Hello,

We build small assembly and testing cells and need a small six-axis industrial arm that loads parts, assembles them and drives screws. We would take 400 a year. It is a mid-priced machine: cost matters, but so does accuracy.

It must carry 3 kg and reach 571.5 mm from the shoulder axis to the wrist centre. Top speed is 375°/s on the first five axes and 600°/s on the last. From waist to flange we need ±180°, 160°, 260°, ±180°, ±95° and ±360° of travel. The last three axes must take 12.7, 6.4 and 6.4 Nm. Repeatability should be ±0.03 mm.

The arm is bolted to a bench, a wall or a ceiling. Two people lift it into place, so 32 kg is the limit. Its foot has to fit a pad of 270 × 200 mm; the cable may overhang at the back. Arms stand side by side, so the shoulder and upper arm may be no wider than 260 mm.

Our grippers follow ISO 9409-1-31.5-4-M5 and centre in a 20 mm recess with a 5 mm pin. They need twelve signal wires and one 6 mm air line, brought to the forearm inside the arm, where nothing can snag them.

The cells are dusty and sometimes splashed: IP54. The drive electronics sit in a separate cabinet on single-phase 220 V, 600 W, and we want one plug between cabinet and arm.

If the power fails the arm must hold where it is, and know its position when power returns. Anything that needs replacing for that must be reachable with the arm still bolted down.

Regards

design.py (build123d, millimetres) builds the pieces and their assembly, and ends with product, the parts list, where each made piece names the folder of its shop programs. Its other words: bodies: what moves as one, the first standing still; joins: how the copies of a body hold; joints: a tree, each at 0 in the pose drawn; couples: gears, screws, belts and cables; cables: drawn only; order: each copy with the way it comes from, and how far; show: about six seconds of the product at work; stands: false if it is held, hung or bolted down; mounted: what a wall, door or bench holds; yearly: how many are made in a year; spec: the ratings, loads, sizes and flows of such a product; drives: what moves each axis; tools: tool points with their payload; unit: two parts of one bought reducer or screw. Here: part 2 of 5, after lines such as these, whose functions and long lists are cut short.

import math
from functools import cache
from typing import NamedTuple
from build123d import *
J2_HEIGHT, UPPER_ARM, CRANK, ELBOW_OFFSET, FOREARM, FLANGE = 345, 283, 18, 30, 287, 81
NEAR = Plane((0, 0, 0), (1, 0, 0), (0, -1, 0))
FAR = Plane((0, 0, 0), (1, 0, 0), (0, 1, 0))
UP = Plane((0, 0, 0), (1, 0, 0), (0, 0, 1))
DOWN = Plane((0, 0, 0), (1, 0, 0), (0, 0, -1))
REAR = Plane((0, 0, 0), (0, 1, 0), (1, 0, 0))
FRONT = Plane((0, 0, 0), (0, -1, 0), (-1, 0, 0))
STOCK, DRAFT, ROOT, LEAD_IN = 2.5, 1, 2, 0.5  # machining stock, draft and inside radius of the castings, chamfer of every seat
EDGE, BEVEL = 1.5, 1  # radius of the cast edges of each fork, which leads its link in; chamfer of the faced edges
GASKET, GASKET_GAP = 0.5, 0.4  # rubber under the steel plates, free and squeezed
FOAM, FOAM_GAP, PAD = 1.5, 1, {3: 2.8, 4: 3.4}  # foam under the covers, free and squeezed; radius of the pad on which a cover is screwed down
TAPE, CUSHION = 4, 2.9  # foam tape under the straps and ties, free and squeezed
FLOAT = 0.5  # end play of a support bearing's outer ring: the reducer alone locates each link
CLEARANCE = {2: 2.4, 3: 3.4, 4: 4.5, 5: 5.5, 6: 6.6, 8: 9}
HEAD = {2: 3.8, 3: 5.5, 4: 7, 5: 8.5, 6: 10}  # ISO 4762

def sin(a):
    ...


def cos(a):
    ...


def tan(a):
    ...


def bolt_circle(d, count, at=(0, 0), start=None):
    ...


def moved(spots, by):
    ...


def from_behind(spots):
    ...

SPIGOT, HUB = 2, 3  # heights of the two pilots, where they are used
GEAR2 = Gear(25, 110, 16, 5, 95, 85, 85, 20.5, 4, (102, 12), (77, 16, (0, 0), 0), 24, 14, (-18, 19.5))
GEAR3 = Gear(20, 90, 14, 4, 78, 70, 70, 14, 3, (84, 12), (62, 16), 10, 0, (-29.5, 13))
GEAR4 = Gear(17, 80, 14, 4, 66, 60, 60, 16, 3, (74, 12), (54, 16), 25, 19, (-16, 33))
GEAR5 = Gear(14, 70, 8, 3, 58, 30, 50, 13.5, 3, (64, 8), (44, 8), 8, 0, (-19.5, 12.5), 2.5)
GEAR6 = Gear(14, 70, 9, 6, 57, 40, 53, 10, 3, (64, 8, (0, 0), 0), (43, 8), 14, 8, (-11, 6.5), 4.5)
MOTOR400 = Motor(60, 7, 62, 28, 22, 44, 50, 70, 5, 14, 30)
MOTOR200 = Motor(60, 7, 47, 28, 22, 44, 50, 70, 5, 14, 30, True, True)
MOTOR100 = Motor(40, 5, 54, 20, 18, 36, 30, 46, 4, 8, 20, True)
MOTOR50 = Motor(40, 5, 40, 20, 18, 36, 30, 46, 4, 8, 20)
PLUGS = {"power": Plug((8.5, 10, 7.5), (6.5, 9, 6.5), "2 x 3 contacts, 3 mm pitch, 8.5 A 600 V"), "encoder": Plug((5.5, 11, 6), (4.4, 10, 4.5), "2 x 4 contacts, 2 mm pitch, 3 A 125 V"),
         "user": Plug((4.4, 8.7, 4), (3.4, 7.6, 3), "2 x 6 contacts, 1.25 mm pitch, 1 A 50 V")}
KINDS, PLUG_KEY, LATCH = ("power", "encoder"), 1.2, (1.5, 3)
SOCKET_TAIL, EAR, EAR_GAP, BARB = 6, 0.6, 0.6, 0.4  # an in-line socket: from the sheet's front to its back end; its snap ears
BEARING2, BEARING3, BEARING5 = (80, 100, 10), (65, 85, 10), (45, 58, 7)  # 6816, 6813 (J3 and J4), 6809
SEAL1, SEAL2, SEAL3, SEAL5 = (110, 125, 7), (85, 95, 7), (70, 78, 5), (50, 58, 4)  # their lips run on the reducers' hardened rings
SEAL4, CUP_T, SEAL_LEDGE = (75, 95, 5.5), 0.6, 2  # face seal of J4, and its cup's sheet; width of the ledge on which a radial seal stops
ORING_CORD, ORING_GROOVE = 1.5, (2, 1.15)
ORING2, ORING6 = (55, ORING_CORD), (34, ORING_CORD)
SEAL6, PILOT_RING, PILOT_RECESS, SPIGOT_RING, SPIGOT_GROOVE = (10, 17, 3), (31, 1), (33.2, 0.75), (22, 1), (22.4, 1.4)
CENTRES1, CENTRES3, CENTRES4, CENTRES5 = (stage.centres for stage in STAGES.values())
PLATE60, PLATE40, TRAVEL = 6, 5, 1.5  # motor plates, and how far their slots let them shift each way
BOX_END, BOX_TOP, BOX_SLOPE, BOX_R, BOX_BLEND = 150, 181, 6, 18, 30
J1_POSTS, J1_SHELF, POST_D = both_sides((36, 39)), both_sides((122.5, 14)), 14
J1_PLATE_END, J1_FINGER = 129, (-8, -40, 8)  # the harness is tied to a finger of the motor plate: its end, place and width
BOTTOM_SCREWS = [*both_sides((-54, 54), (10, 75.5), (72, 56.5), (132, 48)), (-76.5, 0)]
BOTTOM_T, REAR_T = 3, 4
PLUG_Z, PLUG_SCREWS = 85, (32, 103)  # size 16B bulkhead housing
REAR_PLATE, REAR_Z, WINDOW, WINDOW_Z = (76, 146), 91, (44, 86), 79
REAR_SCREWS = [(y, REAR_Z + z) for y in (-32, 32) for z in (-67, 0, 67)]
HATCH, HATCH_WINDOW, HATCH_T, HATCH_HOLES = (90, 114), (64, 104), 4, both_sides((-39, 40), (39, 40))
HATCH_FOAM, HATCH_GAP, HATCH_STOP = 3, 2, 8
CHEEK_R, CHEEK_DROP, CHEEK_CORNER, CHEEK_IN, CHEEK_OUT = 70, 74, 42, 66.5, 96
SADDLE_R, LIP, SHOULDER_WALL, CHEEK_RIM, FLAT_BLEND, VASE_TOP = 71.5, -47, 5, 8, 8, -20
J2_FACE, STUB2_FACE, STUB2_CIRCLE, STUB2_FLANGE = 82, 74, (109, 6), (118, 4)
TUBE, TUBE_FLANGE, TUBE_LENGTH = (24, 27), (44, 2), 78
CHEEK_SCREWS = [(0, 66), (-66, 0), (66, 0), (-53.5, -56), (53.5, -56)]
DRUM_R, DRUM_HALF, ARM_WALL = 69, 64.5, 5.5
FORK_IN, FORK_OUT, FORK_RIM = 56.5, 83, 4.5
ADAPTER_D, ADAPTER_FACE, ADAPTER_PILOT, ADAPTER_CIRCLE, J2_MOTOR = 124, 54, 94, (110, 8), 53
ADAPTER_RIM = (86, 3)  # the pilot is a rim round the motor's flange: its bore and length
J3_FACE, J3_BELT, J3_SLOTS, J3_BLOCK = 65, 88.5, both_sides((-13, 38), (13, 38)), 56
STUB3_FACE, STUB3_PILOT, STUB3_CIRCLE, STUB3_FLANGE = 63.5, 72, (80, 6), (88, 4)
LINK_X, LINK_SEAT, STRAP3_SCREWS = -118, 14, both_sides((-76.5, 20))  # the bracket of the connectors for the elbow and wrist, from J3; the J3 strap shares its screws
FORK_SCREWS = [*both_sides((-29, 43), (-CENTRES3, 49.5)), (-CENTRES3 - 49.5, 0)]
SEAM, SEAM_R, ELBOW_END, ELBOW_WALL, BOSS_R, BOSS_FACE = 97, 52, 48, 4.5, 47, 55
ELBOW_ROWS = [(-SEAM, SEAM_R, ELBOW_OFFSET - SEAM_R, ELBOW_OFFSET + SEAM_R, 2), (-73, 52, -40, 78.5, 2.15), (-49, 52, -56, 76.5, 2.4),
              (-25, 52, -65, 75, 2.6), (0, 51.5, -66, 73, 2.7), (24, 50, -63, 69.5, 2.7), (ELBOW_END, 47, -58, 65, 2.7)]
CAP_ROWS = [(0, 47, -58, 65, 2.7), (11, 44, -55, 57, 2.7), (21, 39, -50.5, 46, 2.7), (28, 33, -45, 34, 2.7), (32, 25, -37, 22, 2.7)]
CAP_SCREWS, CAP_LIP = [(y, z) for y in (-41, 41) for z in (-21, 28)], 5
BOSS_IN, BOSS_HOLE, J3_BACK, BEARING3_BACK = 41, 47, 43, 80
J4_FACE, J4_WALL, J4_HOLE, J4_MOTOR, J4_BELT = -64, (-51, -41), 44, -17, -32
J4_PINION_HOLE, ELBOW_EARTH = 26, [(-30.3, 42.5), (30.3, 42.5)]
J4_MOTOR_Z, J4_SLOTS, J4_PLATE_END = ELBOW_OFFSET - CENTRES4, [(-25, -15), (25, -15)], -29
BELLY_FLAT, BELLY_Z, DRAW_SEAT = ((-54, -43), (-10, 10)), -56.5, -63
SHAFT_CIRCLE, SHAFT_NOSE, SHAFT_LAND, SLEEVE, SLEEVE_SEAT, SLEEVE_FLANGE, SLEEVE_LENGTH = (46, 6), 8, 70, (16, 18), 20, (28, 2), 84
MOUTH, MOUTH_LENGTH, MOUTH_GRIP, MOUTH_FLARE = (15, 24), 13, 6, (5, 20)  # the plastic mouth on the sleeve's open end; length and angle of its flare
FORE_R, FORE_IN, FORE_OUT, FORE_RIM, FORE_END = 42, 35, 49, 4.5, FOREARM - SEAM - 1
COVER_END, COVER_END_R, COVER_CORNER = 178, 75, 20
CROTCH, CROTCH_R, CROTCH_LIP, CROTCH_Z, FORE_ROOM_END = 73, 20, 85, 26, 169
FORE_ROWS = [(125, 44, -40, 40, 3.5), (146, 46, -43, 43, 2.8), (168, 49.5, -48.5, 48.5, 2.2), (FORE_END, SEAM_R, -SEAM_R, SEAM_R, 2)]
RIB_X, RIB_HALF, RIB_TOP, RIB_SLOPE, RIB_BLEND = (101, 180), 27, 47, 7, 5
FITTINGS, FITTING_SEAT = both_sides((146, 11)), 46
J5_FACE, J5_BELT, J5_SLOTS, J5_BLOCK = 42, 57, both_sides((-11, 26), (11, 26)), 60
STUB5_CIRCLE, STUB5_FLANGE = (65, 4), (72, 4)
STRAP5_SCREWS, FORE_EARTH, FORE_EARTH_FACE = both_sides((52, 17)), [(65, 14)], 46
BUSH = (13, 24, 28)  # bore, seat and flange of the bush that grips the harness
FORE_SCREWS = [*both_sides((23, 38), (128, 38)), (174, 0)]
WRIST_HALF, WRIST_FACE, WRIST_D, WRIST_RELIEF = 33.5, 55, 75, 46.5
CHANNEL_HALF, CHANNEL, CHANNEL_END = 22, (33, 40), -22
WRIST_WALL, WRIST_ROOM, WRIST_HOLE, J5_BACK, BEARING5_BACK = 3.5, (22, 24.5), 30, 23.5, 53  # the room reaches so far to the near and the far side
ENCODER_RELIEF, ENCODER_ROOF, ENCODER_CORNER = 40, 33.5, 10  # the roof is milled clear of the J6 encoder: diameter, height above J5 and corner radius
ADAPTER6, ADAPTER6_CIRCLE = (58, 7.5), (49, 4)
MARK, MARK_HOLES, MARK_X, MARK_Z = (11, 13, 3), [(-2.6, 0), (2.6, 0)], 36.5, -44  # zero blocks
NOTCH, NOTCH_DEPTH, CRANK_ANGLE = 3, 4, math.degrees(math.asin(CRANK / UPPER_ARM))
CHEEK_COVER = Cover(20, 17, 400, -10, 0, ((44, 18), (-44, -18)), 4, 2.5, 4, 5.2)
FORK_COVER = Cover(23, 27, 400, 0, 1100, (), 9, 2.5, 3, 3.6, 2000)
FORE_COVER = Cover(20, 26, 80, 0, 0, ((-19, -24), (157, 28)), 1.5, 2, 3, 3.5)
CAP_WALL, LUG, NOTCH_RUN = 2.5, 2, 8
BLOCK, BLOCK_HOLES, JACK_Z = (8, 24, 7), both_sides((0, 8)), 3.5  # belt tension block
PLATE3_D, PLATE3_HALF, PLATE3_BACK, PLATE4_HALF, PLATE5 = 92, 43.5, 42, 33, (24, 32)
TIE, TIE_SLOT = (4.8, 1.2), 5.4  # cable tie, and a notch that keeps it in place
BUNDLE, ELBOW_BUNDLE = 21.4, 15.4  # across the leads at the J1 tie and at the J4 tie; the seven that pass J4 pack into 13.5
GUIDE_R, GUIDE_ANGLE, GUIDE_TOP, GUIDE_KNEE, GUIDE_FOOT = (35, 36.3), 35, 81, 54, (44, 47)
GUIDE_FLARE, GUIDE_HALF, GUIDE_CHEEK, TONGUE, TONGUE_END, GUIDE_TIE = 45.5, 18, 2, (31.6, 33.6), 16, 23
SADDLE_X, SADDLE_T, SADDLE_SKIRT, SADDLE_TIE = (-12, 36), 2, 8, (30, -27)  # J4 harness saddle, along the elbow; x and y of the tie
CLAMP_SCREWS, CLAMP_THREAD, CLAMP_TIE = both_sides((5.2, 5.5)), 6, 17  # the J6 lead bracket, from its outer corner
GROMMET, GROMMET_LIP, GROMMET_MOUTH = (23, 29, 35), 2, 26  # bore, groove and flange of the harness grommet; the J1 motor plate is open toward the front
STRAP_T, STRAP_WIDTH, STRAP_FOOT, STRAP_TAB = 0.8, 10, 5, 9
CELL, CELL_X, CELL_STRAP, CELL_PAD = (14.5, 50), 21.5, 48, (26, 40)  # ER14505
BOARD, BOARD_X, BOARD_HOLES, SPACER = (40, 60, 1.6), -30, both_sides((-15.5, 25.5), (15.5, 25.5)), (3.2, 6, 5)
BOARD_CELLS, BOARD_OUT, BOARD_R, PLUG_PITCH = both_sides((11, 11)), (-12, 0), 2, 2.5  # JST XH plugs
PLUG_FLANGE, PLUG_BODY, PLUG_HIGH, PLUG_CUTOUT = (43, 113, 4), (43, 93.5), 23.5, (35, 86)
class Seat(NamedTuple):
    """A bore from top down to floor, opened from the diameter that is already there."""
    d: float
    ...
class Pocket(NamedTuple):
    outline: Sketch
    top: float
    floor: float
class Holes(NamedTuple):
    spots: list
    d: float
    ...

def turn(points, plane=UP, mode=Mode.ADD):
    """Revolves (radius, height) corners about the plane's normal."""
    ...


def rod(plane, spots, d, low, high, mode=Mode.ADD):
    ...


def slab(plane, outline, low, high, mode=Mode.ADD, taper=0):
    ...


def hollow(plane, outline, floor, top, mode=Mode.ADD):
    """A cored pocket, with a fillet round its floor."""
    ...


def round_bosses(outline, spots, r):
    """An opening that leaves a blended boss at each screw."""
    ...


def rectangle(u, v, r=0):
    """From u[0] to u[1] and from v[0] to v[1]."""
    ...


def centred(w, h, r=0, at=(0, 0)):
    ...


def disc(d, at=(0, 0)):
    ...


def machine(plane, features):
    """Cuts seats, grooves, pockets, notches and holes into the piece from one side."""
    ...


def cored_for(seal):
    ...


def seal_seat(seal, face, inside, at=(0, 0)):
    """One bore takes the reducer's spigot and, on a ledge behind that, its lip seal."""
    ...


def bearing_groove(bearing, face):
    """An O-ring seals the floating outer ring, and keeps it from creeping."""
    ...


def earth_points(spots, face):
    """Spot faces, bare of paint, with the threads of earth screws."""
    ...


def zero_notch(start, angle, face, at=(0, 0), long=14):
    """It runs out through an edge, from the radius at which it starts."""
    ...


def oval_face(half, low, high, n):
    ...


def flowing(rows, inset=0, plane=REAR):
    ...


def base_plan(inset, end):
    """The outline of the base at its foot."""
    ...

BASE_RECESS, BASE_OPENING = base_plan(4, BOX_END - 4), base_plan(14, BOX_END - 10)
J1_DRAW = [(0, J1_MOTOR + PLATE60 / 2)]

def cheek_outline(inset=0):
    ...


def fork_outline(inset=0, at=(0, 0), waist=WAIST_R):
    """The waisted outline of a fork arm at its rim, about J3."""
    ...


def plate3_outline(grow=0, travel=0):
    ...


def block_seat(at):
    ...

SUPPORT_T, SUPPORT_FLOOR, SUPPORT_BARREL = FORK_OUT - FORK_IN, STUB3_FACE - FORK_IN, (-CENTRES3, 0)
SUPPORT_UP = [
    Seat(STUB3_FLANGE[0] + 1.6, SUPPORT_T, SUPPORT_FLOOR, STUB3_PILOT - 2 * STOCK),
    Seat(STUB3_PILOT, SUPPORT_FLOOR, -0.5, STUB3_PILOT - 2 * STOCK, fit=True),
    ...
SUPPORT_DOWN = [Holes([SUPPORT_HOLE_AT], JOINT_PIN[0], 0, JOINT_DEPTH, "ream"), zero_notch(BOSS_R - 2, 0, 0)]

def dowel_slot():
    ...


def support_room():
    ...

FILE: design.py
@cache
def make_support_arm():
    with BuildPart() as support:
        slab(UP, fork_outline(-SUPPORT_T * tan(DRAFT)), 0, SUPPORT_T, taper=DRAFT)
        add(support_room(), mode=Mode.SUBTRACT)
        machine(UP, SUPPORT_UP)
        machine(DOWN, [*SUPPORT_DOWN, dowel_slot()])
    return support.part


# ---------------------------------------------------------------- elbow
J4_AT = (0, ELBOW_OFFSET)
J4_PLATE_FACE, J4_DRAW = J4_MOTOR - PLATE40, [(J4_MOTOR - PLATE40 / 2, 0)]


@cache
def elbow_skin(stock=0):
    with BuildPart() as skin:
        add(flowing(ELBOW_ROWS))
        for plane in (NEAR, FAR):
            slab(plane, disc(2 * BOSS_R + 1), 25, BOSS_FACE + stock, taper=1.5 * DRAFT)
    return skin.part


@cache
def elbow_room():
    """The cored inside."""
    nose = BEARING3[1] - 3 - 2 * STOCK
    with BuildPart() as room:
        add(flowing(ELBOW_ROWS, ELBOW_WALL))
        slab(REAR, rectangle((-60, 60), (-80, 90)), -SEAM - 1, -SEAM + 14, Mode.SUBTRACT)
        slab(REAR, rectangle((-60, 60), (-80, 90)), J4_WALL[0], J4_WALL[1] + STOCK, Mode.SUBTRACT)
        slab(REAR, rectangle((-60, 60), (-80, 90)), ELBOW_END - 6, ELBOW_END + 1, Mode.SUBTRACT)
        for plane in (NEAR, FAR):
            rod(plane, [(0, 0)], 2 * BOSS_R - 2, BOSS_IN, BOSS_FACE, Mode.SUBTRACT)
        for y, z in J4_SLOTS:
            slab(REAR, rectangle((y - 6, y + 30) if y > 0 else (y - 30, y + 6), (J4_MOTOR_Z + z - 7, J4_MOTOR_Z + z + 7)), J4_WALL[1], J4_PLATE_FACE + STOCK, Mode.SUBTRACT)
        rod(DOWN, J4_DRAW, 12, -DRAW_SEAT - 7, -DRAW_SEAT + 5, Mode.SUBTRACT)
        rod(REAR, [J4_AT], nose, -SEAM - STOCK, -SEAM + 15)
        rod(REAR, [J4_AT], J4_HOLE, J4_WALL[0] - 1, J4_WALL[1] + STOCK + 1)
        rod(REAR, [(0, J4_MOTOR_Z)], J4_PINION_HOLE, J4_WALL[0] - 1, J4_WALL[1] + STOCK + 1)
        slab(REAR, oval_face(*[v + k * CAP_LIP for v, k in zip(ELBOW_ROWS[-1][1:4], (-1, 1, -1))], ELBOW_ROWS[-1][4]), ELBOW_END - 7, ELBOW_END + STOCK)
        rod(REAR, CAP_SCREWS, 9, ELBOW_END - 12, ELBOW_END + STOCK, Mode.SUBTRACT)
        for spot, toward_wall in zip(ELBOW_EARTH, (155, 25)):
            slab(REAR, Location(spot, toward_wall) * rectangle((-4.5, 10), (-4.5, 4.5), 4.4), ELBOW_END - 9, ELBOW_END + STOCK, Mode.SUBTRACT)
        rod(NEAR, [(0, 0)], BOSS_HOLE, BOSS_IN - 1, BOSS_FACE + STOCK)
        rod(FAR, [(0, 0)], BEARING3_BACK - 2 * STOCK, BOSS_IN - 1, BOSS_FACE + STOCK)
    return room.part


J3_SEAT = J3_FACE - GEAR3.out
ELBOW_NEAR = [
    Seat(GEAR3.pilot, BOSS_FACE, J3_SEAT, BOSS_HOLE, fit=True),
    Holes(bolt_circle(*GEAR3.inner), CLEARANCE[3], J3_SEAT, J3_SEAT - BOSS_IN + 1)]
ELBOW_BACKFACE = Seat(GEAR3.inner[0] + 8, 1 - BOSS_IN, -J3_BACK, BOSS_HOLE)
ELBOW_FAR = [
    Seat(BEARING3[1], BOSS_FACE, BOSS_FACE - BEARING3[2] - FLOAT, BEARING3_BACK - 2 * STOCK, fit=True),
    Seat(BEARING3_BACK, BOSS_FACE - BEARING3[2] - FLOAT, BOSS_IN - 0.5, BEARING3_BACK - 2 * STOCK),
    bearing_groove(BEARING3, BOSS_FACE),
    zero_notch(BOSS_R - 2, -90 - CRANK_ANGLE, BOSS_FACE)]
ELBOW_FRONT = [
    Seat(BEARING3[1], SEAM, SEAM - 1 - BEARING3[2] - FLOAT, BEARING3[1] - 3 - 2 * STOCK, J4_AT, True),
    Seat(BEARING3[1] - 3, SEAM - 1 - BEARING3[2] - FLOAT, SEAM - 15, BEARING3[1] - 3 - 2 * STOCK, J4_AT),
    Seat(GEAR4.pilot, -J4_WALL[0], -J4_FACE - GEAR4.out, J4_HOLE, J4_AT, True),
    Holes(bolt_circle(*GEAR4.inner, J4_AT), CLEARANCE[3], -J4_FACE - GEAR4.out, J4_WALL[1] - J4_FACE - GEAR4.out + 0.3)]
J4_BACKFACE = Seat(GEAR4.inner[0] + 8, J4_WALL[1] + STOCK + 1, J4_WALL[1], J4_HOLE, J4_AT)
J4_PADS, J4_PAD_WIDTH = moved(J4_SLOTS, (0, J4_MOTOR_Z + 0.5)), 25
J4_PLATE_SEAT = Pocket(rectangle((J4_PADS[0][0] - J4_PAD_WIDTH / 2, J4_PADS[1][0] + J4_PAD_WIDTH / 2), (J4_PADS[0][1] - J4_PAD_WIDTH / 2, J4_PADS[0][1] + J4_PAD_WIDTH / 2), J4_PAD_WIDTH / 2 - 0.01),
                       J4_PLATE_FACE + STOCK + 1, J4_PLATE_FACE)
ELBOW_REAR = [Holes(CAP_SCREWS, 3, ELBOW_END, 8.5, "tap"), Holes(ELBOW_EARTH, 4, ELBOW_END, 10.5, "tap")]
ELBOW_NOTCH = zero_notch(SEAM_R - 3, 180, SEAM, J4_AT)
ELBOW_DEEP = [Holes(moved(J4_SLOTS, (0, J4_MOTOR_Z)), 4, J4_PLATE_FACE, 12, "tap")]
ELBOW_DOWN = [Pocket(rectangle(*BELLY_FLAT, 3), 5 - BELLY_Z, -BELLY_Z), Holes(J4_DRAW, 7.5, 3.5 - DRAW_SEAT, 3.5, "flat"), Holes(J4_DRAW, CLEARANCE[3], -DRAW_SEAT, 8)]


@cache
def make_elbow():
    with BuildPart() as elbow:
        add(elbow_skin())
        add(elbow_room(), mode=Mode.SUBTRACT)
        machine(NEAR, ELBOW_NEAR)
        machine(FAR, [*ELBOW_FAR, ELBOW_BACKFACE])
        machine(FRONT, [*ELBOW_FRONT, ELBOW_NOTCH])
        machine(REAR, [J4_BACKFACE, J4_PLATE_SEAT, *ELBOW_REAR, *ELBOW_DEEP])
        machine(DOWN, ELBOW_DOWN)
    return elbow.part


# ---------------------------------------------------------------- forearm
def fore_outline(inset=0):
    r, end = FORE_R - inset, COVER_END_R - inset
    x = COVER_END - COVER_END_R + math.sqrt(end**2 - r**2)
    with BuildSketch() as outline:
        with BuildLine():
            for k in (1, -1):
                Line((0, k * r), (x, k * r))
            ThreePointArc((0, r), (-r, 0), (0, -r))
            ThreePointArc((x, r), (COVER_END - inset, 0), (x, -r))
        make_face()
        fillet(outline.vertices().group_by(Axis.X)[-1], COVER_CORNER - inset)
    return outline.sketch


def fore_gap(grow=0):
    """The fork's gap, which opens out toward the top and the underside."""
    r = FORE_IN + grow
    reach = (CROTCH_LIP - CROTCH) * (FORE_R + 6 - CROTCH_Z) / (FORE_R - CROTCH_Z)
    with BuildPart() as gap:
        for z, x in ((-FORE_R - 6, reach), (-CROTCH_Z, 0), (CROTCH_Z, 0), (FORE_R + 6, reach)):
            with BuildSketch(UP.offset(z)):
                add(rectangle((-2 * FORE_R, CROTCH + grow + x * (1 + grow / 20)), (-r, r), CROTCH_R + grow))
        loft(ruled=True)
    return gap.part


@cache
def fore_body():
    """The outside before the gap is cored."""
    with BuildPart() as rib:
        for z, inset in ((FORE_R - 2, -2), (RIB_TOP, RIB_SLOPE)):
            with BuildSketch(UP.offset(z)):
                add(rectangle((RIB_X[0] + inset, RIB_X[1]), (inset - RIB_HALF, RIB_HALF - inset)))
        loft(ruled=True)
        fillet([e for e in rib.edges() if e.center().Z > FORE_R - 1 and e.center().X < RIB_X[1] - 1], ROOT)
    with BuildPart() as body:
        add(flowing(FORE_ROWS))
        slab(NEAR, fore_outline(), -FORE_OUT, FORE_OUT)
        add([rib.part, rib.part.mirror(Plane.XY)])
        fillet([e for e in body.edges(Select.NEW) if abs(abs(e.center().Z) - FORE_R) < 0.01], RIB_BLEND)
    return body.part


@cache
def fore_skin():
    with BuildPart() as skin:
        add(fore_body())
        add(fore_gap(), mode=Mode.SUBTRACT)
        fillet(skin.edges(Select.NEW), BEVEL)
    return skin.part


def fore_pocket():
    with BuildSketch() as pocket:
        add(fore_outline(FORE_RIM))
        add(rectangle((FORE_ROOM_END, 200), (-50, 50)), mode=Mode.SUBTRACT)
        fillet(pocket.vertices().group_by(Axis.X)[-1], 10)
    return round_bosses(pocket.sketch, FORE_SCREWS[:4], 4.5)


@cache
def fore_room():
    """The cored inside."""
    floor, rim = J5_FACE + STOCK, FORE_OUT + STOCK
    with BuildPart() as room:
        slab(NEAR, fore_pocket(), -rim, rim)
        add(fore_gap(FORE_RIM), mode=Mode.SUBTRACT)
        for plane, floor_end in ((NEAR, CENTRES5 + 36), (FAR, CROTCH - 2)):
            slab(plane, rectangle((-50, floor_end), (-50, 50)), FORE_IN - 1, rim, Mode.SUBTRACT)
            hollow(plane, fore_pocket(), floor, rim)
            rod(plane, [(0, 0)], cored_for(SEAL5), FORE_IN - STOCK - 1, rim)
        slab(NEAR, rectangle((CENTRES5 - 22.5, CENTRES5 + 25.5), (-21.5, 21.5), 4), FORE_IN - 2, floor + 1)
        rod(FAR, FORE_EARTH, 9, floor - 1, FORE_EARTH_FACE + STOCK, Mode.SUBTRACT)
        rod(REAR, [(0, 0)], BUSH[1], FORE_ROOM_END - 1, FORE_END)
        rod(REAR, [(0, 0)], BEARING3[0] - 2 * STOCK, SHAFT_SEAT + STOCK, FORE_END + 2 + STOCK)
    return room.part


def plate5_outline(grow=0, travel=0):
    return rectangle((-PLATE5[0] - grow - travel, PLATE5[0] + grow + travel), (-PLATE5[1] - grow, PLATE5[1] + grow), 6 + grow)


SHAFT_SEAT = FORE_END + 2 - SHAFT_NOSE
J5_MOTOR_AT, J5_BLOCK_AT = (CENTRES5, 0), (J5_BLOCK + 6, 0)
FORE_RIM_CUT = Pocket(fore_outline(-0.6), SEAM_R + 1, FORE_OUT)
FORE_NEAR = [
    Seat(GEAR5.od + 1, J5_FACE + STOCK + ROOT, J5_FACE, cored_for(SEAL5)),
    *seal_seat(SEAL5, J5_FACE, FORE_IN - STOCK),
    Holes(bolt_circle(*GEAR5.outer), 3, J5_FACE, J5_FACE - FORE_IN + 1, "tap"),
    Pocket(Pos(*J5_MOTOR_AT) * plate5_outline(0.5, TRAVEL), J5_FACE + STOCK + ROOT, J5_FACE),
    Pocket(block_seat(J5_BLOCK_AT), J5_FACE + STOCK, J5_FACE),
    Holes(moved(J5_SLOTS, J5_MOTOR_AT), 4, J5_FACE, J5_FACE - FORE_IN + 2.5, "tap"),
    Holes(moved(BLOCK_HOLES, J5_BLOCK_AT), 3, J5_FACE, 6, "tap"),
    Holes(FORE_SCREWS, 3, FORE_OUT, 8.5, "tap")]
FORE_FAR = [
    Seat(STUB5_FLANGE[0] + 1, J5_FACE + STOCK + ROOT, J5_FACE, cored_for(SEAL5)),
    Seat(BEARING5[1], J5_FACE, FORE_IN - STOCK - 1, cored_for(SEAL5), fit=True),
    Holes(bolt_circle(*STUB5_CIRCLE), 3, J5_FACE, J5_FACE - FORE_IN + 1, "tap"),
    Holes(STRAP5_SCREWS, 3, J5_FACE + STOCK, 6.5, "tap"),
    *earth_points(FORE_EARTH, FORE_EARTH_FACE),
    Holes(FORE_SCREWS, 3, FORE_OUT, 8.5, "tap")]
FORE_REAR = [
    Seat(BEARING3[0], FORE_END + 2, SHAFT_SEAT, BUSH[1], fit=True),
    Holes(bolt_circle(*SHAFT_CIRCLE), 5, SHAFT_SEAT, 10, "tap")]
SEAL4_GROOVE = Pocket(disc(SEAL4[1] + 2) - disc(SEAL4[0]), FORE_END, FOREARM - SEAM - SEAL4[2])
FORE_NOTCHES = zero_notch(SEAM_R - 6, 0, FORE_END), zero_notch(-FORE_IN - NOTCH_DEPTH, 90, FORE_R, long=10)
FORE_UP = [Holes(FITTINGS, 19, RIB_TOP + 1, RIB_TOP + 1 - FITTING_SEAT, "flat"), Holes(FITTINGS, 12, FITTING_SEAT, 11, "tap")]


@cache
def make_forearm():
    with BuildPart() as forearm:
        add(fore_skin())
        rod(REAR, [(0, 0)], SHAFT_LAND, FORE_END, FORE_END + 2)
        add(fore_room(), mode=Mode.SUBTRACT)
        machine(NEAR, [FORE_RIM_CUT, *FORE_NEAR])
        machine(FAR, [FORE_RIM_CUT, *FORE_FAR])
        machine(REAR, [*FORE_REAR, SEAL4_GROOVE, FORE_NOTCHES[0]])
        machine(DOWN, FORE_NOTCHES[1:])
        machine(UP, FORE_UP)
    return forearm.part


# ---------------------------------------------------------------- wrist
# height, half width, front, back, fullness
WRIST_ROWS = [(4, 33, -41, 41, 5), (19, 34, -40, 40, 3.6), (33, 36, -38, 38, 2.5), (44, 37.5, -37.5, 37.5, 2), (WRIST_FACE, WRIST_D / 2, -WRIST_D / 2, WRIST_D / 2, 2)]
NOSE = Plane((0, 0, 0), (0, 1, 0), (0, 0, -1))


@cache
def wrist_skin():
    with BuildPart() as channel:
        with BuildSketch(NEAR.offset(-CHANNEL_HALF - 1)):
            Circle(FORE_R + 8)
        extrude(amount=2 * CHANNEL_HALF + 2)
        for k in (1, -1):
            with BuildSketch(NEAR.offset(k * (CHANNEL_HALF + 1))):
                Circle(FORE_R + 5)
            with BuildSketch(NEAR.offset(k * (CHANNEL_HALF - 3))):
                Ellipse(*CHANNEL)
            loft(mode=Mode.SUBTRACT)
        with BuildSketch(NEAR):
            Ellipse(*CHANNEL)
        extrude(amount=CHANNEL_HALF - 3, both=True, mode=Mode.SUBTRACT)
        with BuildSketch(NEAR):
            Polygon((-50, -50), (50, -50), (50, CHANNEL_END - 1), (0, CHANNEL_END + 4), (-50, CHANNEL_END - 1), align=None)
        extrude(amount=WRIST_HALF, both=True, mode=Mode.SUBTRACT)
    with BuildPart() as skin:
        add(flowing(WRIST_ROWS, plane=NOSE))
        rod(NEAR, [(0, 0)], 2 * FORE_R, -WRIST_HALF, WRIST_HALF)
        add(channel.part, mode=Mode.SUBTRACT)
        fillet([e for e in skin.edges(Select.NEW) if e.center().Z > CHANNEL_END + 10], EDGE)
    return skin.part


@cache
def wrist_room():
    """The cored inside."""
    with BuildPart() as room:
        with BuildSketch(NEAR.offset(WRIST_ROOM[0])):
            Ellipse(CHANNEL[0] - WRIST_WALL, CHANNEL[1] - WRIST_WALL)
        extrude(amount=-sum(WRIST_ROOM))
        fillet(room.edges().filter_by(GeomType.ELLIPSE), ROOT)
        with BuildSketch(DOWN):
            add(rectangle((-22.5, 22.5), (-WRIST_ROOM[1], WRIST_ROOM[0] - 0.5), 4))
        extrude(amount=WRIST_FACE - 12)
        rod(DOWN, [(0, 0)], ADAPTER6[0] - 2 * STOCK - 2, WRIST_FACE - 14, WRIST_FACE + STOCK)
        rod(FAR, [(0, 0)], BEARING5_BACK - 2 * STOCK, WRIST_ROOM[1] - 1.5, WRIST_HALF + STOCK)
        rod(NEAR, [(0, 0)], WRIST_HOLE, 0, WRIST_HALF + STOCK)
    return room.part


J5_SEAT = J5_FACE - GEAR5.out
WRIST_SIDE = Pocket(disc(2 * WRIST_RELIEF), WRIST_D / 2 + 1, WRIST_HALF)
WRIST_NEAR = [
    Seat(GEAR5.pilot, WRIST_HALF, J5_SEAT, WRIST_HOLE, fit=True),
    Holes(bolt_circle(*GEAR5.inner), CLEARANCE[3], J5_SEAT, J5_SEAT - J5_BACK + 3)]
WRIST_FAR = [
    Seat(BEARING5[1], WRIST_HALF, WRIST_HALF - BEARING5[2] - FLOAT, BEARING5_BACK - 2 * STOCK, fit=True),
    Seat(BEARING5_BACK, WRIST_HALF - BEARING5[2] - FLOAT, WRIST_ROOM[1] - 0.5, BEARING5_BACK - 2 * STOCK),
    Seat(GEAR5.inner[0] + 7, -WRIST_ROOM[0], -J5_BACK, WRIST_HOLE),
    bearing_groove(BEARING5, WRIST_HALF),
    zero_notch(FORE_R - NOTCH_DEPTH, 0, WRIST_HALF)]
WRIST_DOWN = [
    Seat(ADAPTER6[0], WRIST_FACE, WRIST_FACE - ADAPTER6[1] - 0.2, ADAPTER6[0] - 2 * STOCK - 2, fit=True),
    Seat(ADAPTER6[0] - 2, WRIST_FACE - ADAPTER6[1] - 0.2, WRIST_FACE - 14, ADAPTER6[0] - 2 * STOCK - 2),
    Holes(bolt_circle(*GEAR6.outer), 3, WRIST_FACE, 6.5, "tap")]
WRIST_FRONT = [
    Pocket(rectangle((-MARK[0] / 2 - 1.5, MARK[0] / 2 + 1.5), (-WRIST_FACE - 6, MARK_Z + 5), 3), WRIST_D / 2 + 1.5, MARK_X),
    Holes(moved(MARK_HOLES, (0, MARK_Z)), 2, MARK_X, 4, "tap")]


@cache
def make_wrist():
    with BuildPart() as relief:
        rod(UP, [(0, 0)], ENCODER_RELIEF, 0, ENCODER_ROOF)
        fillet(relief.edges().sort_by(Axis.Z)[-1], ENCODER_CORNER)
    with BuildPart() as wrist:
        add(wrist_skin())
        add(wrist_room(), mode=Mode.SUBTRACT)
        add(relief.part, mode=Mode.SUBTRACT)
        machine(NEAR, [WRIST_SIDE, *WRIST_NEAR])
        machine(FAR, [WRIST_SIDE, *WRIST_FAR])
        machine(DOWN, WRIST_DOWN)
        machine(FRONT, WRIST_FRONT)
    return wrist.part

# ---------------------------------------------------------------- covers and gaskets
def cover_dome(outline, c, inset=0):
    """A cover's outside, or with an inset its inside: drafted flanks, a crown, facets and a rounded edge."""
    top = c.height - inset
    box = outline().bounding_box()
    with BuildPart() as dome:
        if c.waist:
            loft([outline(inset), Pos(0, 0, top + 1) * outline(inset + (top + 1) * tan(c.taper), waist=c.waist)], ruled=True)
        else:
            slab(UP, outline(inset), 0, top + 1, taper=c.taper)
        pivot = Axis((box.center().X, 0, c.height - c.along), (0, 1, 0))
        with BuildSketch(REAR.offset(box.center().X), mode=Mode.PRIVATE) as crown:
            with Locations((c.ridge, c.height - c.across)):
                Circle(c.across - inset)
            add(rectangle((-90, 90), (-10, 40)), mode=Mode.INTERSECT)
        if c.along:
            revolve(crown.sketch.rotate(pivot, -15), pivot, 30, mode=Mode.INTERSECT)
        else:
            extrude(crown.sketch, box.size.X, both=True, mode=Mode.INTERSECT)
        for x, slope in c.facets:
            split(bisect_by=Plane((x, 0, c.height), z_dir=(sin(slope), 0, cos(slope))).offset(-inset), keep=Keep.BOTTOM)
        flanks = [f for f in dome.faces() if abs(f.normal_at().Z) < 0.6]
        brow = [e for f in flanks for e in f.edges() if e.bounding_box().min.Z > 1]
        if c.edge > inset:
            fillet(brow, c.edge - inset)
    return dome.part


def toward_edge(outline, spot):
    """The place of a slot that runs from a screw out through the nearest edge."""
    out = (outline.outer_wire().closest_points(Vertex(*spot, 0))[0] - Vector(spot)).normalized()
    return Location(Vector(spot) + out * NOTCH_RUN / 2, math.degrees(math.atan2(out.Y, out.X)))


def notches(outline, spots, r, low, high):
    """Drafted scallops that open from each screw to the nearest edge."""
    with BuildPart() as cuts:
        for spot in spots:
            for z in (low, high):
                with BuildSketch(UP.offset(z)):
                    with Locations(toward_edge(outline, spot)):
                        SlotCenterToCenter(NOTCH_RUN, 2 * (r + (z - low) * tan(4)))
            loft(ruled=True)
    return cuts.part


def pads(rim, spots, screw):
    """A cover stands on these at its screws, so that they clamp solid and set the squeeze of the foam."""
    with BuildPart() as feet:
        add(notches(rim, spots, PAD[screw], -FOAM_GAP, 0))
        slab(UP, rim, -FOAM_GAP, 0, Mode.INTERSECT)
    return feet.part


@cache
def cover_solids(outline, c, spots):
    """The solid outside of a cover, and the room in it."""
    rim = outline().face()
    with BuildPart() as outside:
        add(cover_dome(outline, c))
        add(notches(rim, spots, c.notch, LUG, c.height + 1), mode=Mode.SUBTRACT)
        add(pads(rim, spots, c.screw))
    with BuildPart() as room:
        add(cover_dome(outline, c, c.wall))
        add(notches(rim, spots, c.notch + c.wall - 0.5, -1, c.height + 1), mode=Mode.SUBTRACT)
    return outside.part, room.part


@cache
def cap_solids():
    rim = oval_face(*CAP_ROWS[0][1:])
    inside = [(z - CAP_WALL * z / CAP_ROWS[-1][0], *rest) for z, *rest in CAP_ROWS]
    with BuildPart() as outside:
        add(flowing(CAP_ROWS, plane=UP))
        add(notches(rim, CAP_SCREWS, 3.8, LUG, 40), mode=Mode.SUBTRACT)
        add(pads(rim, CAP_SCREWS, 3))
    with BuildPart() as room:
        add(flowing(inside, CAP_WALL, UP))
        add(notches(rim, CAP_SCREWS, 3.3 + CAP_WALL, -1, 40), mode=Mode.SUBTRACT)
    return outside.part, room.part


def shell(outside, room, spots, screw):
    with BuildPart() as cover:
        add(outside)
        add(room, mode=Mode.SUBTRACT)
        rod(UP, spots, CLEARANCE[screw], -FOAM_GAP, LUG + 1, Mode.SUBTRACT)
    return cover.part


@cache
def make_shoulder_cover():
    return shell(*cover_solids(cheek_outline, CHEEK_COVER, tuple(CHEEK_SCREWS)), CHEEK_SCREWS, CHEEK_COVER.screw)


@cache
def make_arm_cover():
    return shell(*cover_solids(fork_outline, FORK_COVER, tuple(FORK_SCREWS)), FORK_SCREWS, FORK_COVER.screw)


@cache
def make_forearm_cover():
    return shell(*cover_solids(fore_outline, FORE_COVER, tuple(FORE_SCREWS)), FORE_SCREWS, FORE_COVER.screw)


@cache
def make_elbow_cover():
    return shell(*cap_solids(), CAP_SCREWS, 3)


def gasket(outline, opening, spots, screw):
    with BuildPart() as sheet:
        slab(UP, outline, 0, GASKET)
        slab(UP, opening, 0, GASKET, Mode.SUBTRACT)
        rod(UP, spots, screw + 0.3, 0, GASKET, Mode.SUBTRACT)
    return sheet.part


def foam_gasket(outline, opening, spots, stop, t=FOAM):
    """It runs inside the screws, so that their holes lie outside the seal."""
    r = stop + 0.2
    with BuildSketch() as hole:
        add(opening)
        with Locations(*spots):
            Circle(r + 3.1, mode=Mode.SUBTRACT)
    with BuildSketch() as band:
        add(outline)
        add(hole.sketch, mode=Mode.SUBTRACT)
        with Locations(*[toward_edge(outline.face(), spot) for spot in spots]):
            SlotCenterToCenter(NOTCH_RUN, 2 * r, mode=Mode.SUBTRACT)
    with BuildPart() as sheet:
        extrude(band.sketch, t, dir=(0, 0, 1))
    return sheet.part


@cache
def make_shoulder_gasket():
    return foam_gasket(cheek_outline(0.3), cheek_outline(CHEEK_RIM), CHEEK_SCREWS, PAD[4])


@cache
def make_arm_gasket():
    return foam_gasket(fork_outline(0.3), fork_outline(FORK_RIM - 0.5), FORK_SCREWS, PAD[3])


@cache
def make_forearm_gasket():
    return foam_gasket(fore_outline(0.3), fore_outline(FORE_RIM), FORE_SCREWS, PAD[3])


@cache
def make_elbow_gasket():
    half, low, high, n = CAP_ROWS[0][1:]
    return foam_gasket(oval_face(half - 0.3, low + 0.3, high - 0.3, n), oval_face(half - CAP_LIP, low + CAP_LIP, high - CAP_LIP, n), CAP_SCREWS, PAD[3])


REAR_HOLES, PLUG_HOLES = moved(REAR_SCREWS, (0, -REAR_Z)), [(k * PLUG_SCREWS[0] / 2, j * PLUG_SCREWS[1] / 2) for k in (1, -1) for j in (1, -1)]
HATCH_PLATE, HATCH_SCREWS = HATCH[::-1], [(v, u) for u, v in HATCH_HOLES]  # as seen from inside, with x upward


@cache
def make_rear_gasket():
    return gasket(centred(*REAR_PLATE, 6), centred(REAR_PLATE[0] - 24, REAR_PLATE[1] - 14, 4), REAR_HOLES, 4)


@cache
def make_bottom_gasket():
    return gasket(base_plan(4.5, BOX_END - 4.5), BASE_OPENING, BOTTOM_SCREWS, 4)


@cache
def make_hatch_gasket():
    return foam_gasket(centred(*HATCH_PLATE, 6), centred(*HATCH_WINDOW[::-1], 4), HATCH_SCREWS, HATCH_STOP / 2, HATCH_FOAM)


# ---------------------------------------------------------------- plates
def flat_plate(outline, t, holes):
    with BuildPart() as plate:
        slab(UP, outline, 0, t)
        machine(UP, holes)
    return plate.part


def rear_plate_outline():
    with BuildSketch() as outline:
        RectangleRounded(*REAR_PLATE, 6)
        with Locations((0, PLUG_Z - REAR_Z)):
            RectangleRounded(*PLUG_CUTOUT, 3, mode=Mode.SUBTRACT)
        with Locations(*moved(J1_DRAW, (0, -REAR_Z - 1))):
            SlotCenterToCenter(2, HEAD[4] + 1.5, rotation=90, mode=Mode.SUBTRACT)
        with Locations(*REAR_HOLES):
            Circle(CLEARANCE[4] / 2, mode=Mode.SUBTRACT)
    return outline.sketch


def bottom_plate_outline():
    with BuildSketch() as outline:
        add(base_plan(4.5, BOX_END - 4.5))
        with Locations(*BOTTOM_SCREWS):
            Circle(CLEARANCE[4] / 2, mode=Mode.SUBTRACT)
    return outline.sketch


def hatch_outline():
    with BuildSketch() as outline:
        RectangleRounded(*HATCH_PLATE, 6)
        with Locations(*HATCH_SCREWS):
            Circle(CLEARANCE[4] / 2, mode=Mode.SUBTRACT)
    return outline.sketch


CELL_SCREWS, BOARD_SCREWS = [(CELL_X + k * CELL_STRAP / 2, 0) for k in (1, -1)], moved(BOARD_HOLES, (BOARD_X, 0))
REAR_PLATE_TAPS = [Holes(moved(PLUG_HOLES, (0, PLUG_Z - REAR_Z)), 4, REAR_T, REAR_T + 2, "tap")]
HATCH_TAPS = [Holes(CELL_SCREWS + BOARD_SCREWS, 3, HATCH_T, HATCH_T + 2, "tap")]


@cache
def make_rear_plate():
    return flat_plate(rear_plate_outline(), REAR_T, REAR_PLATE_TAPS)


@cache
def make_bottom_plate():
    return flat_plate(bottom_plate_outline(), BOTTOM_T, [])


@cache
def make_battery_hatch():
    return flat_plate(hatch_outline(), HATCH_T, HATCH_TAPS)


def slotted(outline, motor, slots, way=0):
    """A motor plate's blank: the motor's pilot at the origin, and slots along the belt."""
    with BuildSketch() as blank:
        add(outline)
        Circle(motor.pilot / 2 + 0.15, mode=Mode.SUBTRACT)
        with Locations(*slots):
            SlotCenterToCenter(2 * TRAVEL, CLEARANCE[4], rotation=way, mode=Mode.SUBTRACT)
    return blank.sketch


def motor_taps(motor, t):
    return [Holes(bolt_circle(motor.circle, 4), motor.screw, t, t + 2, "tap")]


def j1_plate_blank():
    (x, y), end, side = J1_POSTS[0], J1_PLATE_END, MOTOR400.frame / 2 + 2
    tip, middle, wide = J1_FINGER
    half = [(-15, 21), (15, 21), (x - 9, y - 8), (x - 9, y + 7), (x + 9, y + 7), (x + 22, side), (CENTRES1 + side - 2, side), (CENTRES1 + side - 2, 21), (end, 21)]
    with BuildSketch() as outline:
        Polygon(*from_behind(half), *half[::-1], align=None)
        fillet(outline.vertices(), 3)
        add(rectangle((tip, x), (middle - wide / 2, middle + wide / 2), 3))
        Circle(GROMMET[1] / 2, mode=Mode.SUBTRACT)
        add(rectangle((-GROMMET[1], 0), (-GROMMET_MOUTH / 2, GROMMET_MOUTH / 2)), mode=Mode.SUBTRACT)
        fillet([v for v in outline.vertices() if v.X < 0 and abs(abs(v.Y) - GROMMET_MOUTH / 2) < 0.01], 2)
    return slotted(Pos(-CENTRES1, 0) * outline.sketch, MOTOR400, moved(J1_POSTS + J1_SHELF, (-CENTRES1, 0)))


def j3_plate_blank():
    return slotted(plate3_outline(), MOTOR200, J3_SLOTS)


def j4_plate_blank():
    with BuildSketch() as outline:
        Polygon((-PLATE4_HALF + 12, J4_PLATE_END), (PLATE4_HALF - 12, J4_PLATE_END), (PLATE4_HALF, J4_PLATE_END + 8), (PLATE4_HALF, -4), (22, 8), (22, 22), (-22, 22), (-22, 8), (-PLATE4_HALF, -4),
                (-PLATE4_HALF, J4_PLATE_END + 8), align=None)
        fillet(outline.vertices(), 3)
    return slotted(outline.sketch, MOTOR100, J4_SLOTS, 90)


def j5_plate_blank():
    return slotted(plate5_outline(), MOTOR50, J5_SLOTS)


J1_PLATE_DRAW = [Holes([(0, PLATE60 / 2)], 4, J1_PLATE_END - CENTRES1, 12, "tap")]
J4_PLATE_DRAW = [Holes([(0, PLATE40 / 2)], 3, -J4_PLATE_END, 7.5, "tap")]


@cache
def make_j1_motor_plate():
    with BuildPart() as plate:
        slab(UP, j1_plate_blank(), 0, PLATE60)
        machine(UP, motor_taps(MOTOR400, PLATE60))
        machine(REAR, J1_PLATE_DRAW)
    return plate.part


@cache
def make_j3_motor_plate():
    return flat_plate(j3_plate_blank(), PLATE60, motor_taps(MOTOR200, PLATE60))


@cache
def make_j4_motor_plate():
    with BuildPart() as plate:
        slab(UP, j4_plate_blank(), 0, PLATE40)
        machine(UP, motor_taps(MOTOR100, PLATE40))
        machine(NEAR, J4_PLATE_DRAW)
    return plate.part


@cache
def make_j5_motor_plate():
    return flat_plate(j5_plate_blank(), PLATE40, motor_taps(MOTOR50, PLATE40))


BLOCK_UP = [Holes(BLOCK_HOLES, CLEARANCE[3], BLOCK[2], BLOCK[2] + 1)]
BLOCK_REAR = [Holes([(0, JACK_Z)], 3, BLOCK[0] / 2, BLOCK[0] + 1, "tap")]


@cache
def make_tension_block():
    with BuildPart() as block:
        Box(*BLOCK, align=(Align.CENTER, Align.CENTER, Align.MIN))
        machine(UP, BLOCK_UP)
        machine(REAR, BLOCK_REAR)
    return block.part


MARK_DRILL = [Holes(MARK_HOLES, CLEARANCE[2], MARK[2], MARK[2] + 1)]


def mark_outline():
    """A zero block, with a notch to sight along."""
    with BuildSketch() as outline:
        add(rectangle((-MARK[0] / 2, MARK[0] / 2), (3 - MARK[1], 3), 1))
        with Locations((0, 3 - MARK[1])):
            Circle(1.5, mode=Mode.SUBTRACT)
    return outline.sketch


@cache
def make_zero_block():
    return flat_plate(mark_outline(), MARK[2], MARK_DRILL)


class Strap(NamedTuple):
    """A bent saddle: the room under it, its two screws, and the room between its end tabs if it has any."""
    wide: float
    high: float
    span: float
    screw: int
    long: float = 0


STRAP2 = Strap(40, 14, STUB2_CIRCLE[0] / 2, 4)
STRAP3 = Strap(29, 14, 2 * STRAP3_SCREWS[0][1], 4)
STRAP5 = Strap(24, 10, 2 * STRAP5_SCREWS[0][1], 3)
STRAP_CELLS = Strap(2 * CELL[0] + 0.6, CELL[0] + CUSHION, CELL_STRAP, 3, CELL[1] + 0.6)


def saddle(s):
    t, end, x = STRAP_T, s.span / 2 + STRAP_FOOT, s.wide / 2
    half = [(end, 0), (end, t), (x + t, t), (x + t, s.high + t), (-x - t, s.high + t), (-x - t, t), (-end, t), (-end, 0), (-x, 0), (-x, s.high), (x, s.high), (x, 0)]
    with BuildPart() as strap:
        with BuildSketch(NEAR) as section:
            Polygon(*half, align=None)
            fillet([v for v in section.vertices() if abs(v.X) < end - 1 and (v.Y < t / 2 or v.Y > s.high + t / 2)], 2 * t)
            fillet([v for v in section.vertices() if abs(v.X) < end - 1 and (abs(v.Y - t) + abs(abs(v.X) - x - t) < 0.01 or abs(v.Y - s.high) + abs(abs(v.X) - x) < 0.01)], t)
        extrude(amount=STRAP_WIDTH / 2, both=True)
        if s.long:
            with BuildSketch(REAR) as tabs:
                add(rectangle((-s.long / 2 - t, s.long / 2 + t), (-s.high, s.high + t), 2 * t))
                add(rectangle((-s.long / 2, s.long / 2), (-s.high, s.high), t), mode=Mode.SUBTRACT)
                add(rectangle((-s.long, s.long), (-s.high, s.high - STRAP_TAB)), mode=Mode.SUBTRACT)
            extrude(tabs.sketch, STRAP_WIDTH / 2, both=True)
        rod(UP, [(-s.span / 2, 0), (s.span / 2, 0)], CLEARANCE[s.screw], 0, t, Mode.SUBTRACT)
    return strap.part


@cache
def make_j2_harness_strap():
    return saddle(STRAP2)


@cache
def make_j3_harness_strap():
    return saddle(STRAP3)


@cache
def make_j5_harness_strap():
    return saddle(STRAP5)


@cache
def make_cell_strap():
    return saddle(STRAP_CELLS)


class Bracket(NamedTuple):
    """A bent angle, drawn about its outer corner: the foot lies toward +x, the upright toward +z."""
    t: float
    wide: float
    long: float
    high: float
    screws: list
    screw: int
    cuts: list  # in the upright

    def leg(self, length):
        """The flat of a leg, from the end of the bend along +y."""
        with BuildSketch() as flat:
            add(rectangle((-self.wide / 2, self.wide / 2), (2 * self.t, length)))
            fillet(flat.vertices().group_by(Axis.Y)[-1], 2)
        return flat.sketch

    @property
    def foot(self):
        return Rot(0, 0, -90) * self.leg(self.long) - [disc(CLEARANCE[self.screw], spot) for spot in self.screws]

    @property
    def upright(self):
        return self.leg(self.high) - self.cuts


def bent_angle(b):
    with BuildPart() as bracket:
        with BuildSketch(NEAR) as knee:
            with Locations((2 * b.t, 2 * b.t)):
                Circle(2 * b.t)
                Circle(b.t, mode=Mode.SUBTRACT)
            add(rectangle((0, 2 * b.t), (0, 2 * b.t)), mode=Mode.INTERSECT)
        extrude(knee.sketch, b.wide / 2, both=True)
        slab(UP, b.foot, 0, b.t)
        slab(REAR, b.upright, 0, b.t)
    return bracket.part


def socket_window(plug, at):
    return centred(plug.body[1] + 2 * (EAR_GAP + EAR) + 0.2, plug.body[0] + 0.2, at=at)


# The power sockets lie above the encoders'; the air tube passes over the user line's, through an open corner.
LINK_COLUMNS, LINK_ROWS = {4: -24, 5: -8, 6: 8, "user": 22.5}, (21, 10)
LINK_SPOTS = {**{(j, kind): (LINK_COLUMNS[j], z) for j in (4, 5, 6) for kind, z in enumerate(LINK_ROWS)}, "user": (LINK_COLUMNS["user"], LINK_ROWS[1])}
LINK_KINDS = {lead: lead if lead == "user" else KINDS[lead[1]] for lead in LINK_SPOTS}
LINK_BRACKET = Bracket(1.5, 68, STRAP3_SCREWS[0][0] - LINK_X + 6, 28.5, moved(STRAP3_SCREWS, (-LINK_X, 0)), 4,
                       [rectangle((16, 40), (15, 40), 2), *[socket_window(PLUGS[LINK_KINDS[lead]], spot) for lead, spot in LINK_SPOTS.items()]])
CLAMP = Bracket(STRAP_T, 20, 9, CLAMP_TIE + STRAP_WIDTH / 2, CLAMP_SCREWS, 3, [centred(4, TIE_SLOT, at=(y, CLAMP_TIE)) for y in (-10, 10)])


@cache
def make_connector_bracket():
    return bent_angle(LINK_BRACKET)


@cache
def make_j6_lead_bracket():
    return bent_angle(CLAMP)


GUIDE_SCREWS, TONGUE_WAIST = [(x, y) for x, y in bolt_circle(MOTOR400.circle, 4) if x > 0], GUIDE_HALF - 1


@cache
def make_j2_harness_guide():
    """It turns with the arm inside the J2 stub, so that the leads slide on nothing; its tongue covers the edge of the motor's brake and takes their tie."""
    (inner, outer), (foot, ear), side = GUIDE_R, GUIDE_FOOT, GUIDE_HALF + GUIDE_CHEEK
    flank, back = MOTOR400.frame / 2 + 0.5, MOTOR400.stator + MOTOR400.brake - J2_MOTOR + 0.5
    brim, nose = GUIDE_KNEE - GUIDE_FLARE + outer + 0.5, [(flank - 4.5, back + 2.5), (flank - 4.5, back), (flank, back), (flank, back - 7.5)]
    with BuildPart() as guide:
        with BuildSketch(NEAR.rotated((0, 0, -GUIDE_ANGLE))) as shield:
            Polygon((inner, GUIDE_TOP), (inner, GUIDE_KNEE), (GUIDE_FLARE - 2, brim), (GUIDE_FLARE - 2, foot), (GUIDE_FLARE, foot), (GUIDE_FLARE, brim), (outer, GUIDE_KNEE + 0.5), (outer, GUIDE_TOP), align=None)
            fillet(shield.vertices().group_by(Axis.Y)[-1], 0.6)
            fillet([v for v in shield.vertices() if abs(v.Y - GUIDE_KNEE) < 0.01], 3)
        revolve(axis=Axis.Z, revolution_arc=2 * GUIDE_ANGLE)
        with BuildSketch(NEAR) as tongue:
            Polygon((TONGUE[0], back - 7.5), (TONGUE[0], TONGUE_END), (TONGUE[1], TONGUE_END), (TONGUE[1], back + 2.5), *nose, align=None)
            fillet(tongue.vertices().group_by(Axis.X)[-1].sort_by(Axis.Y)[-1], 6)
        extrude(amount=side, both=True)
        for k, spot in zip((1, -1), GUIDE_SCREWS):
            with BuildSketch(NEAR.offset(k * (side - GUIDE_CHEEK / 2))):
                Polygon((TONGUE[1], back - 7.5), (GUIDE_FLARE - 5.5, foot), (GUIDE_FLARE - 5.5, brim), (flank - 0.5, GUIDE_KNEE), (flank - 4.5, ear), *nose[1:], align=None)
            extrude(amount=GUIDE_CHEEK / 2, both=True)
            with BuildSketch(UP.offset(foot)):
                with Locations(spot):
                    Circle(6)
                add(rectangle((spot[0], GUIDE_FLARE), sorted((k * GUIDE_HALF, spot[1] + k * 6))))
                Circle(GUIDE_FLARE - 0.5, mode=Mode.INTERSECT)
            extrude(amount=ear - foot)
            slab(REAR, centred(2 * (side - TONGUE_WAIST), TIE_SLOT, at=(k * side, GUIDE_TIE)), *TONGUE, Mode.SUBTRACT)
        rod(UP, GUIDE_SCREWS, CLEARANCE[5], foot, ear, Mode.SUBTRACT)
    return guide.part


SADDLE_COLLAR = ELBOW_BUNDLE + 2 * CUSHION
SADDLE_BUNDLE = (SADDLE_TIE[1], MOTOR100.frame / 2 + SADDLE_T + SADDLE_COLLAR / 2)  # from the J4 motor's axis


@cache
def make_j4_harness_saddle():
    """It covers the J4 motor where the leads twist past, and has a cradle for their tie."""
    r, (y, z) = MOTOR100.frame / 2, SADDLE_BUNDLE
    with BuildPart() as cover:
        with BuildSketch(REAR.offset(SADDLE_X[0])) as section:
            add(rectangle((-r - SADDLE_T, r + SADDLE_T), (r - SADDLE_SKIRT, r + SADDLE_T)))
            fillet(section.vertices().group_by(Axis.Y)[-1], SADDLE_T + 1)
        extrude(amount=SADDLE_X[1] - SADDLE_X[0])
        with BuildSketch(REAR.offset(2 * SADDLE_TIE[0] - SADDLE_X[1])):
            Polygon((-r, r - SADDLE_SKIRT), (-r, r), (y + 19, r), (y + 19, r + SADDLE_T), (y + 12, z - 3), (y - 4, z - 3), (y - 4, r), (-r - SADDLE_T, r - SADDLE_SKIRT), align=None)
            with Locations(SADDLE_BUNDLE):
                Circle(SADDLE_COLLAR / 2, mode=Mode.SUBTRACT)
        extrude(amount=2 * (SADDLE_X[1] - SADDLE_TIE[0]))
        slab(REAR, centred(2 * r + 0.2, 2 * r), *SADDLE_X, Mode.SUBTRACT)
    return cover.part


@cache
def make_battery_board():
    with BuildPart() as board:
        slab(UP, centred(*BOARD[:2], BOARD_R), 0, BOARD[2])
        rod(UP, BOARD_HOLES, 3.2, 0, BOARD[2], Mode.SUBTRACT)
    return board.part


SLIP, TIGHT, PRESS = 0.03, 0.015, 0.05  # a pilot is this much under its bore; a bearing's journal is k5; the sleeve's seat is u6
MOUTH_PRESS = 0.1  # acetal outgrows the steel sleeve by 0.07 at 60 C


class Turned(NamedTuple):
    """The outside and the bore, each as (diameter, from, to) steps along z, and what is milled from above and from below."""
    outside: list
    bore: list
    up: list = []
    down: list = []
    groove: tuple = ()  # an O-ring's, as a step of the outside
    flare: tuple = ()  # length and angle of a cone at the bore's lower end

    def chain(self, steps, way):
        """The corners of a row of steps, with a lead-in at each edge that stands out."""
        points = []
        for k, (d, low, high) in enumerate(steps):
            for z, other, inward in ((low, k - 1, 1), (high, k + 1, -1)):
                rise = way * (d - steps[other][0]) / 2 if 0 <= other < len(steps) else 9
                c = min(LEAD_IN, (high - low) / 4, self.lip) if rise > 1 and d else 0
                points += [(d / 2 - way * c, z), (d / 2, z + inward * c)][::inward] if c else [(d / 2, z + inward * LEAD_IN * (0 < rise < 0.1))]
        return points

    @property
    def lip(self):
        return min(self.outside[k][0] - self.bore[k][0] for k in (0, -1)) / 6

    @property
    def profile(self):
        bore = self.chain(self.bore, -1)
        if self.flare:
            long, wider = self.flare[0], self.flare[0] * tan(self.flare[1])
            bore = [*moved(bore[:2], (wider, 0)), *moved(bore[1:2], (0, long)), *bore[2:]]
        return self.chain(self.outside, 1), bore


def turned(t):
    outside, bore = t.profile
    with BuildPart() as piece:
        turn(outside + bore[::-1])
        if t.groove:
            slab(UP, disc(t.groove[0] + 4) - disc(t.groove[0]), *t.groove[1:], Mode.SUBTRACT)
        machine(UP, t.up)
        machine(DOWN, t.down)
    return piece.part


def stub(bearing, link, cheek, face, pilot, flange, spots, screw, wall):
    end = link - bearing[2] - face
    outside = [(bearing[0] + TIGHT, end, link - face), (bearing[0] + wall + 1, link - face, cheek - face), (pilot - SLIP, cheek - face, 0), (flange[0], 0, flange[1])]
    return Turned(outside, [(bearing[0] - 2 * wall, end, flange[1])], [Holes(spots, CLEARANCE[screw], flange[1], flange[1] + 1)])


STUB2_HOLES, STUB3_HOLES, STUB5_HOLES = bolt_circle(*STUB2_CIRCLE, start=0), bolt_circle(*STUB3_CIRCLE), bolt_circle(*STUB5_CIRCLE)
STUB2 = stub(BEARING2, DRUM_HALF, CHEEK_IN, STUB2_FACE, BEARING2[1], STUB2_FLANGE, STUB2_HOLES, 4, 3)
STUB3 = stub(BEARING3, BOSS_FACE, FORK_IN, STUB3_FACE, STUB3_PILOT, STUB3_FLANGE, STUB3_HOLES, 4, 4)
STUB5 = stub(BEARING5, WRIST_HALF, FORE_IN, J5_FACE, BEARING5[1], STUB5_FLANGE, STUB5_HOLES, 3, 3)


def oring_groove(ring, floor):
    with BuildSketch() as groove:
        Circle(ring[0] / 2 + ORING_GROOVE[0])
        Circle(ring[0] / 2, mode=Mode.SUBTRACT)
    return Pocket(groove.sketch, floor, floor - ORING_GROOVE[1])


ADAPTER_T, ADAPTER_BACK, ADAPTER_SEAT, ADAPTER_SINK = DRUM_HALF - ADAPTER_FACE, J2_MOTOR - ADAPTER_FACE, J2_FACE - GEAR2.out - ADAPTER_FACE, 5.2
J2_OUTPUT = [spot for k, spot in enumerate(bolt_circle(*GEAR2.inner)) if k % 4 != 2]  # four of the sixteen lie under the motor's corners
J2_ADAPTER = Turned(
    [(ADAPTER_PILOT - SLIP, -ADAPTER_RIM[1], 0), (ADAPTER_D, 0, ADAPTER_T)],
    [(ADAPTER_RIM[0], -ADAPTER_RIM[1], ADAPTER_BACK), (MOTOR400.pilot, ADAPTER_BACK, ADAPTER_SEAT), (GEAR2.pilot, ADAPTER_SEAT, ADAPTER_T)],
    [oring_groove(ORING2, ADAPTER_SEAT),
     Holes(bolt_circle(*ADAPTER_CIRCLE), 9.5, ADAPTER_T, ADAPTER_SINK, "flat"),
     Holes(bolt_circle(*ADAPTER_CIRCLE), CLEARANCE[5], ADAPTER_T - ADAPTER_SINK, ADAPTER_T - ADAPTER_SINK + 1),
     Holes(J2_OUTPUT, CLEARANCE[4], ADAPTER_SEAT, ADAPTER_SEAT - ADAPTER_BACK + 1),
     Holes(bolt_circle(MOTOR400.circle, 4), 5, ADAPTER_SEAT, ADAPTER_SEAT - ADAPTER_BACK + 1.6, "tap")])
ADAPTER6_SEAT = ADAPTER6[1] - GEAR6.rise
J6_ADAPTER = Turned(
    [(ADAPTER6[0] - SLIP, 0, ADAPTER6[1])],
    [(PILOT_RECESS[0], 0, PILOT_RECESS[1]), (MOTOR50.pilot, PILOT_RECESS[1], ADAPTER6_SEAT), (GEAR6.hub, ADAPTER6_SEAT, ADAPTER6[1])],
    [oring_groove(ORING6, ADAPTER6_SEAT),
     Holes(bolt_circle(*ADAPTER6_CIRCLE, start=0), CLEARANCE[3], ADAPTER6[1], ADAPTER6[1] + 1),
     Holes(bolt_circle(MOTOR50.circle, 4), 4, ADAPTER6[1], ADAPTER6[1] + 1.5, "tap")])

SHAFT_START = SHAFT_SEAT - FOREARM  # along the elbow's x
SHAFT_LENGTH, SHAFT_WEB, SHAFT_FLANGE = J4_FACE - GEAR4.ring - SHAFT_START, 12, SHAFT_NOSE + BEARING3[2] + 1
J4_SHAFT = Turned(
    [(BEARING3[0] - SLIP, 0, SHAFT_NOSE), (BEARING3[0] + TIGHT, SHAFT_NOSE, SHAFT_FLANGE - 1), (SHAFT_LAND, SHAFT_FLANGE - 1, SHAFT_FLANGE), (GEAR4.od, SHAFT_FLANGE, SHAFT_LENGTH)],
    [(SLEEVE_FLANGE[0] + 0.2, 0, SLEEVE_FLANGE[1]), (SLEEVE_SEAT, SLEEVE_FLANGE[1], SHAFT_WEB), (GEAR4.hub - 4, SHAFT_WEB, SHAFT_LENGTH - HUB - 0.5), (GEAR4.hub, SHAFT_LENGTH - HUB - 0.5, SHAFT_LENGTH)],
    [Holes(bolt_circle(*SHAFT_CIRCLE), CLEARANCE[5], SHAFT_WEB, SHAFT_WEB + 1),
     Holes(bolt_circle(*GEAR4.outer), 3, SHAFT_LENGTH, SHAFT_LENGTH - SHAFT_FLANGE + 1, "tap")])
J1_TUBE = Turned([(TUBE[1], -TUBE_LENGTH, -TUBE_FLANGE[1]), (TUBE_FLANGE[0], -TUBE_FLANGE[1], 0)], [(TUBE[0], -TUBE_LENGTH, 0)])
J4_SLEEVE = Turned([(SLEEVE[1], -SLEEVE_LENGTH, -SHAFT_WEB), (SLEEVE_SEAT + PRESS, -SHAFT_WEB, -SLEEVE_FLANGE[1]), (SLEEVE_FLANGE[0], -SLEEVE_FLANGE[1], 0)], [(SLEEVE[0], -SLEEVE_LENGTH, 0)])
J4_MOUTH = Turned([(MOUTH[1], MOUTH_GRIP - MOUTH_LENGTH, MOUTH_GRIP)], [(MOUTH[0], MOUTH_GRIP - MOUTH_LENGTH, 0), (SLEEVE[1] - MOUTH_PRESS, 0, MOUTH_GRIP)], flare=MOUTH_FLARE)

TOOL_SINK = 3.4
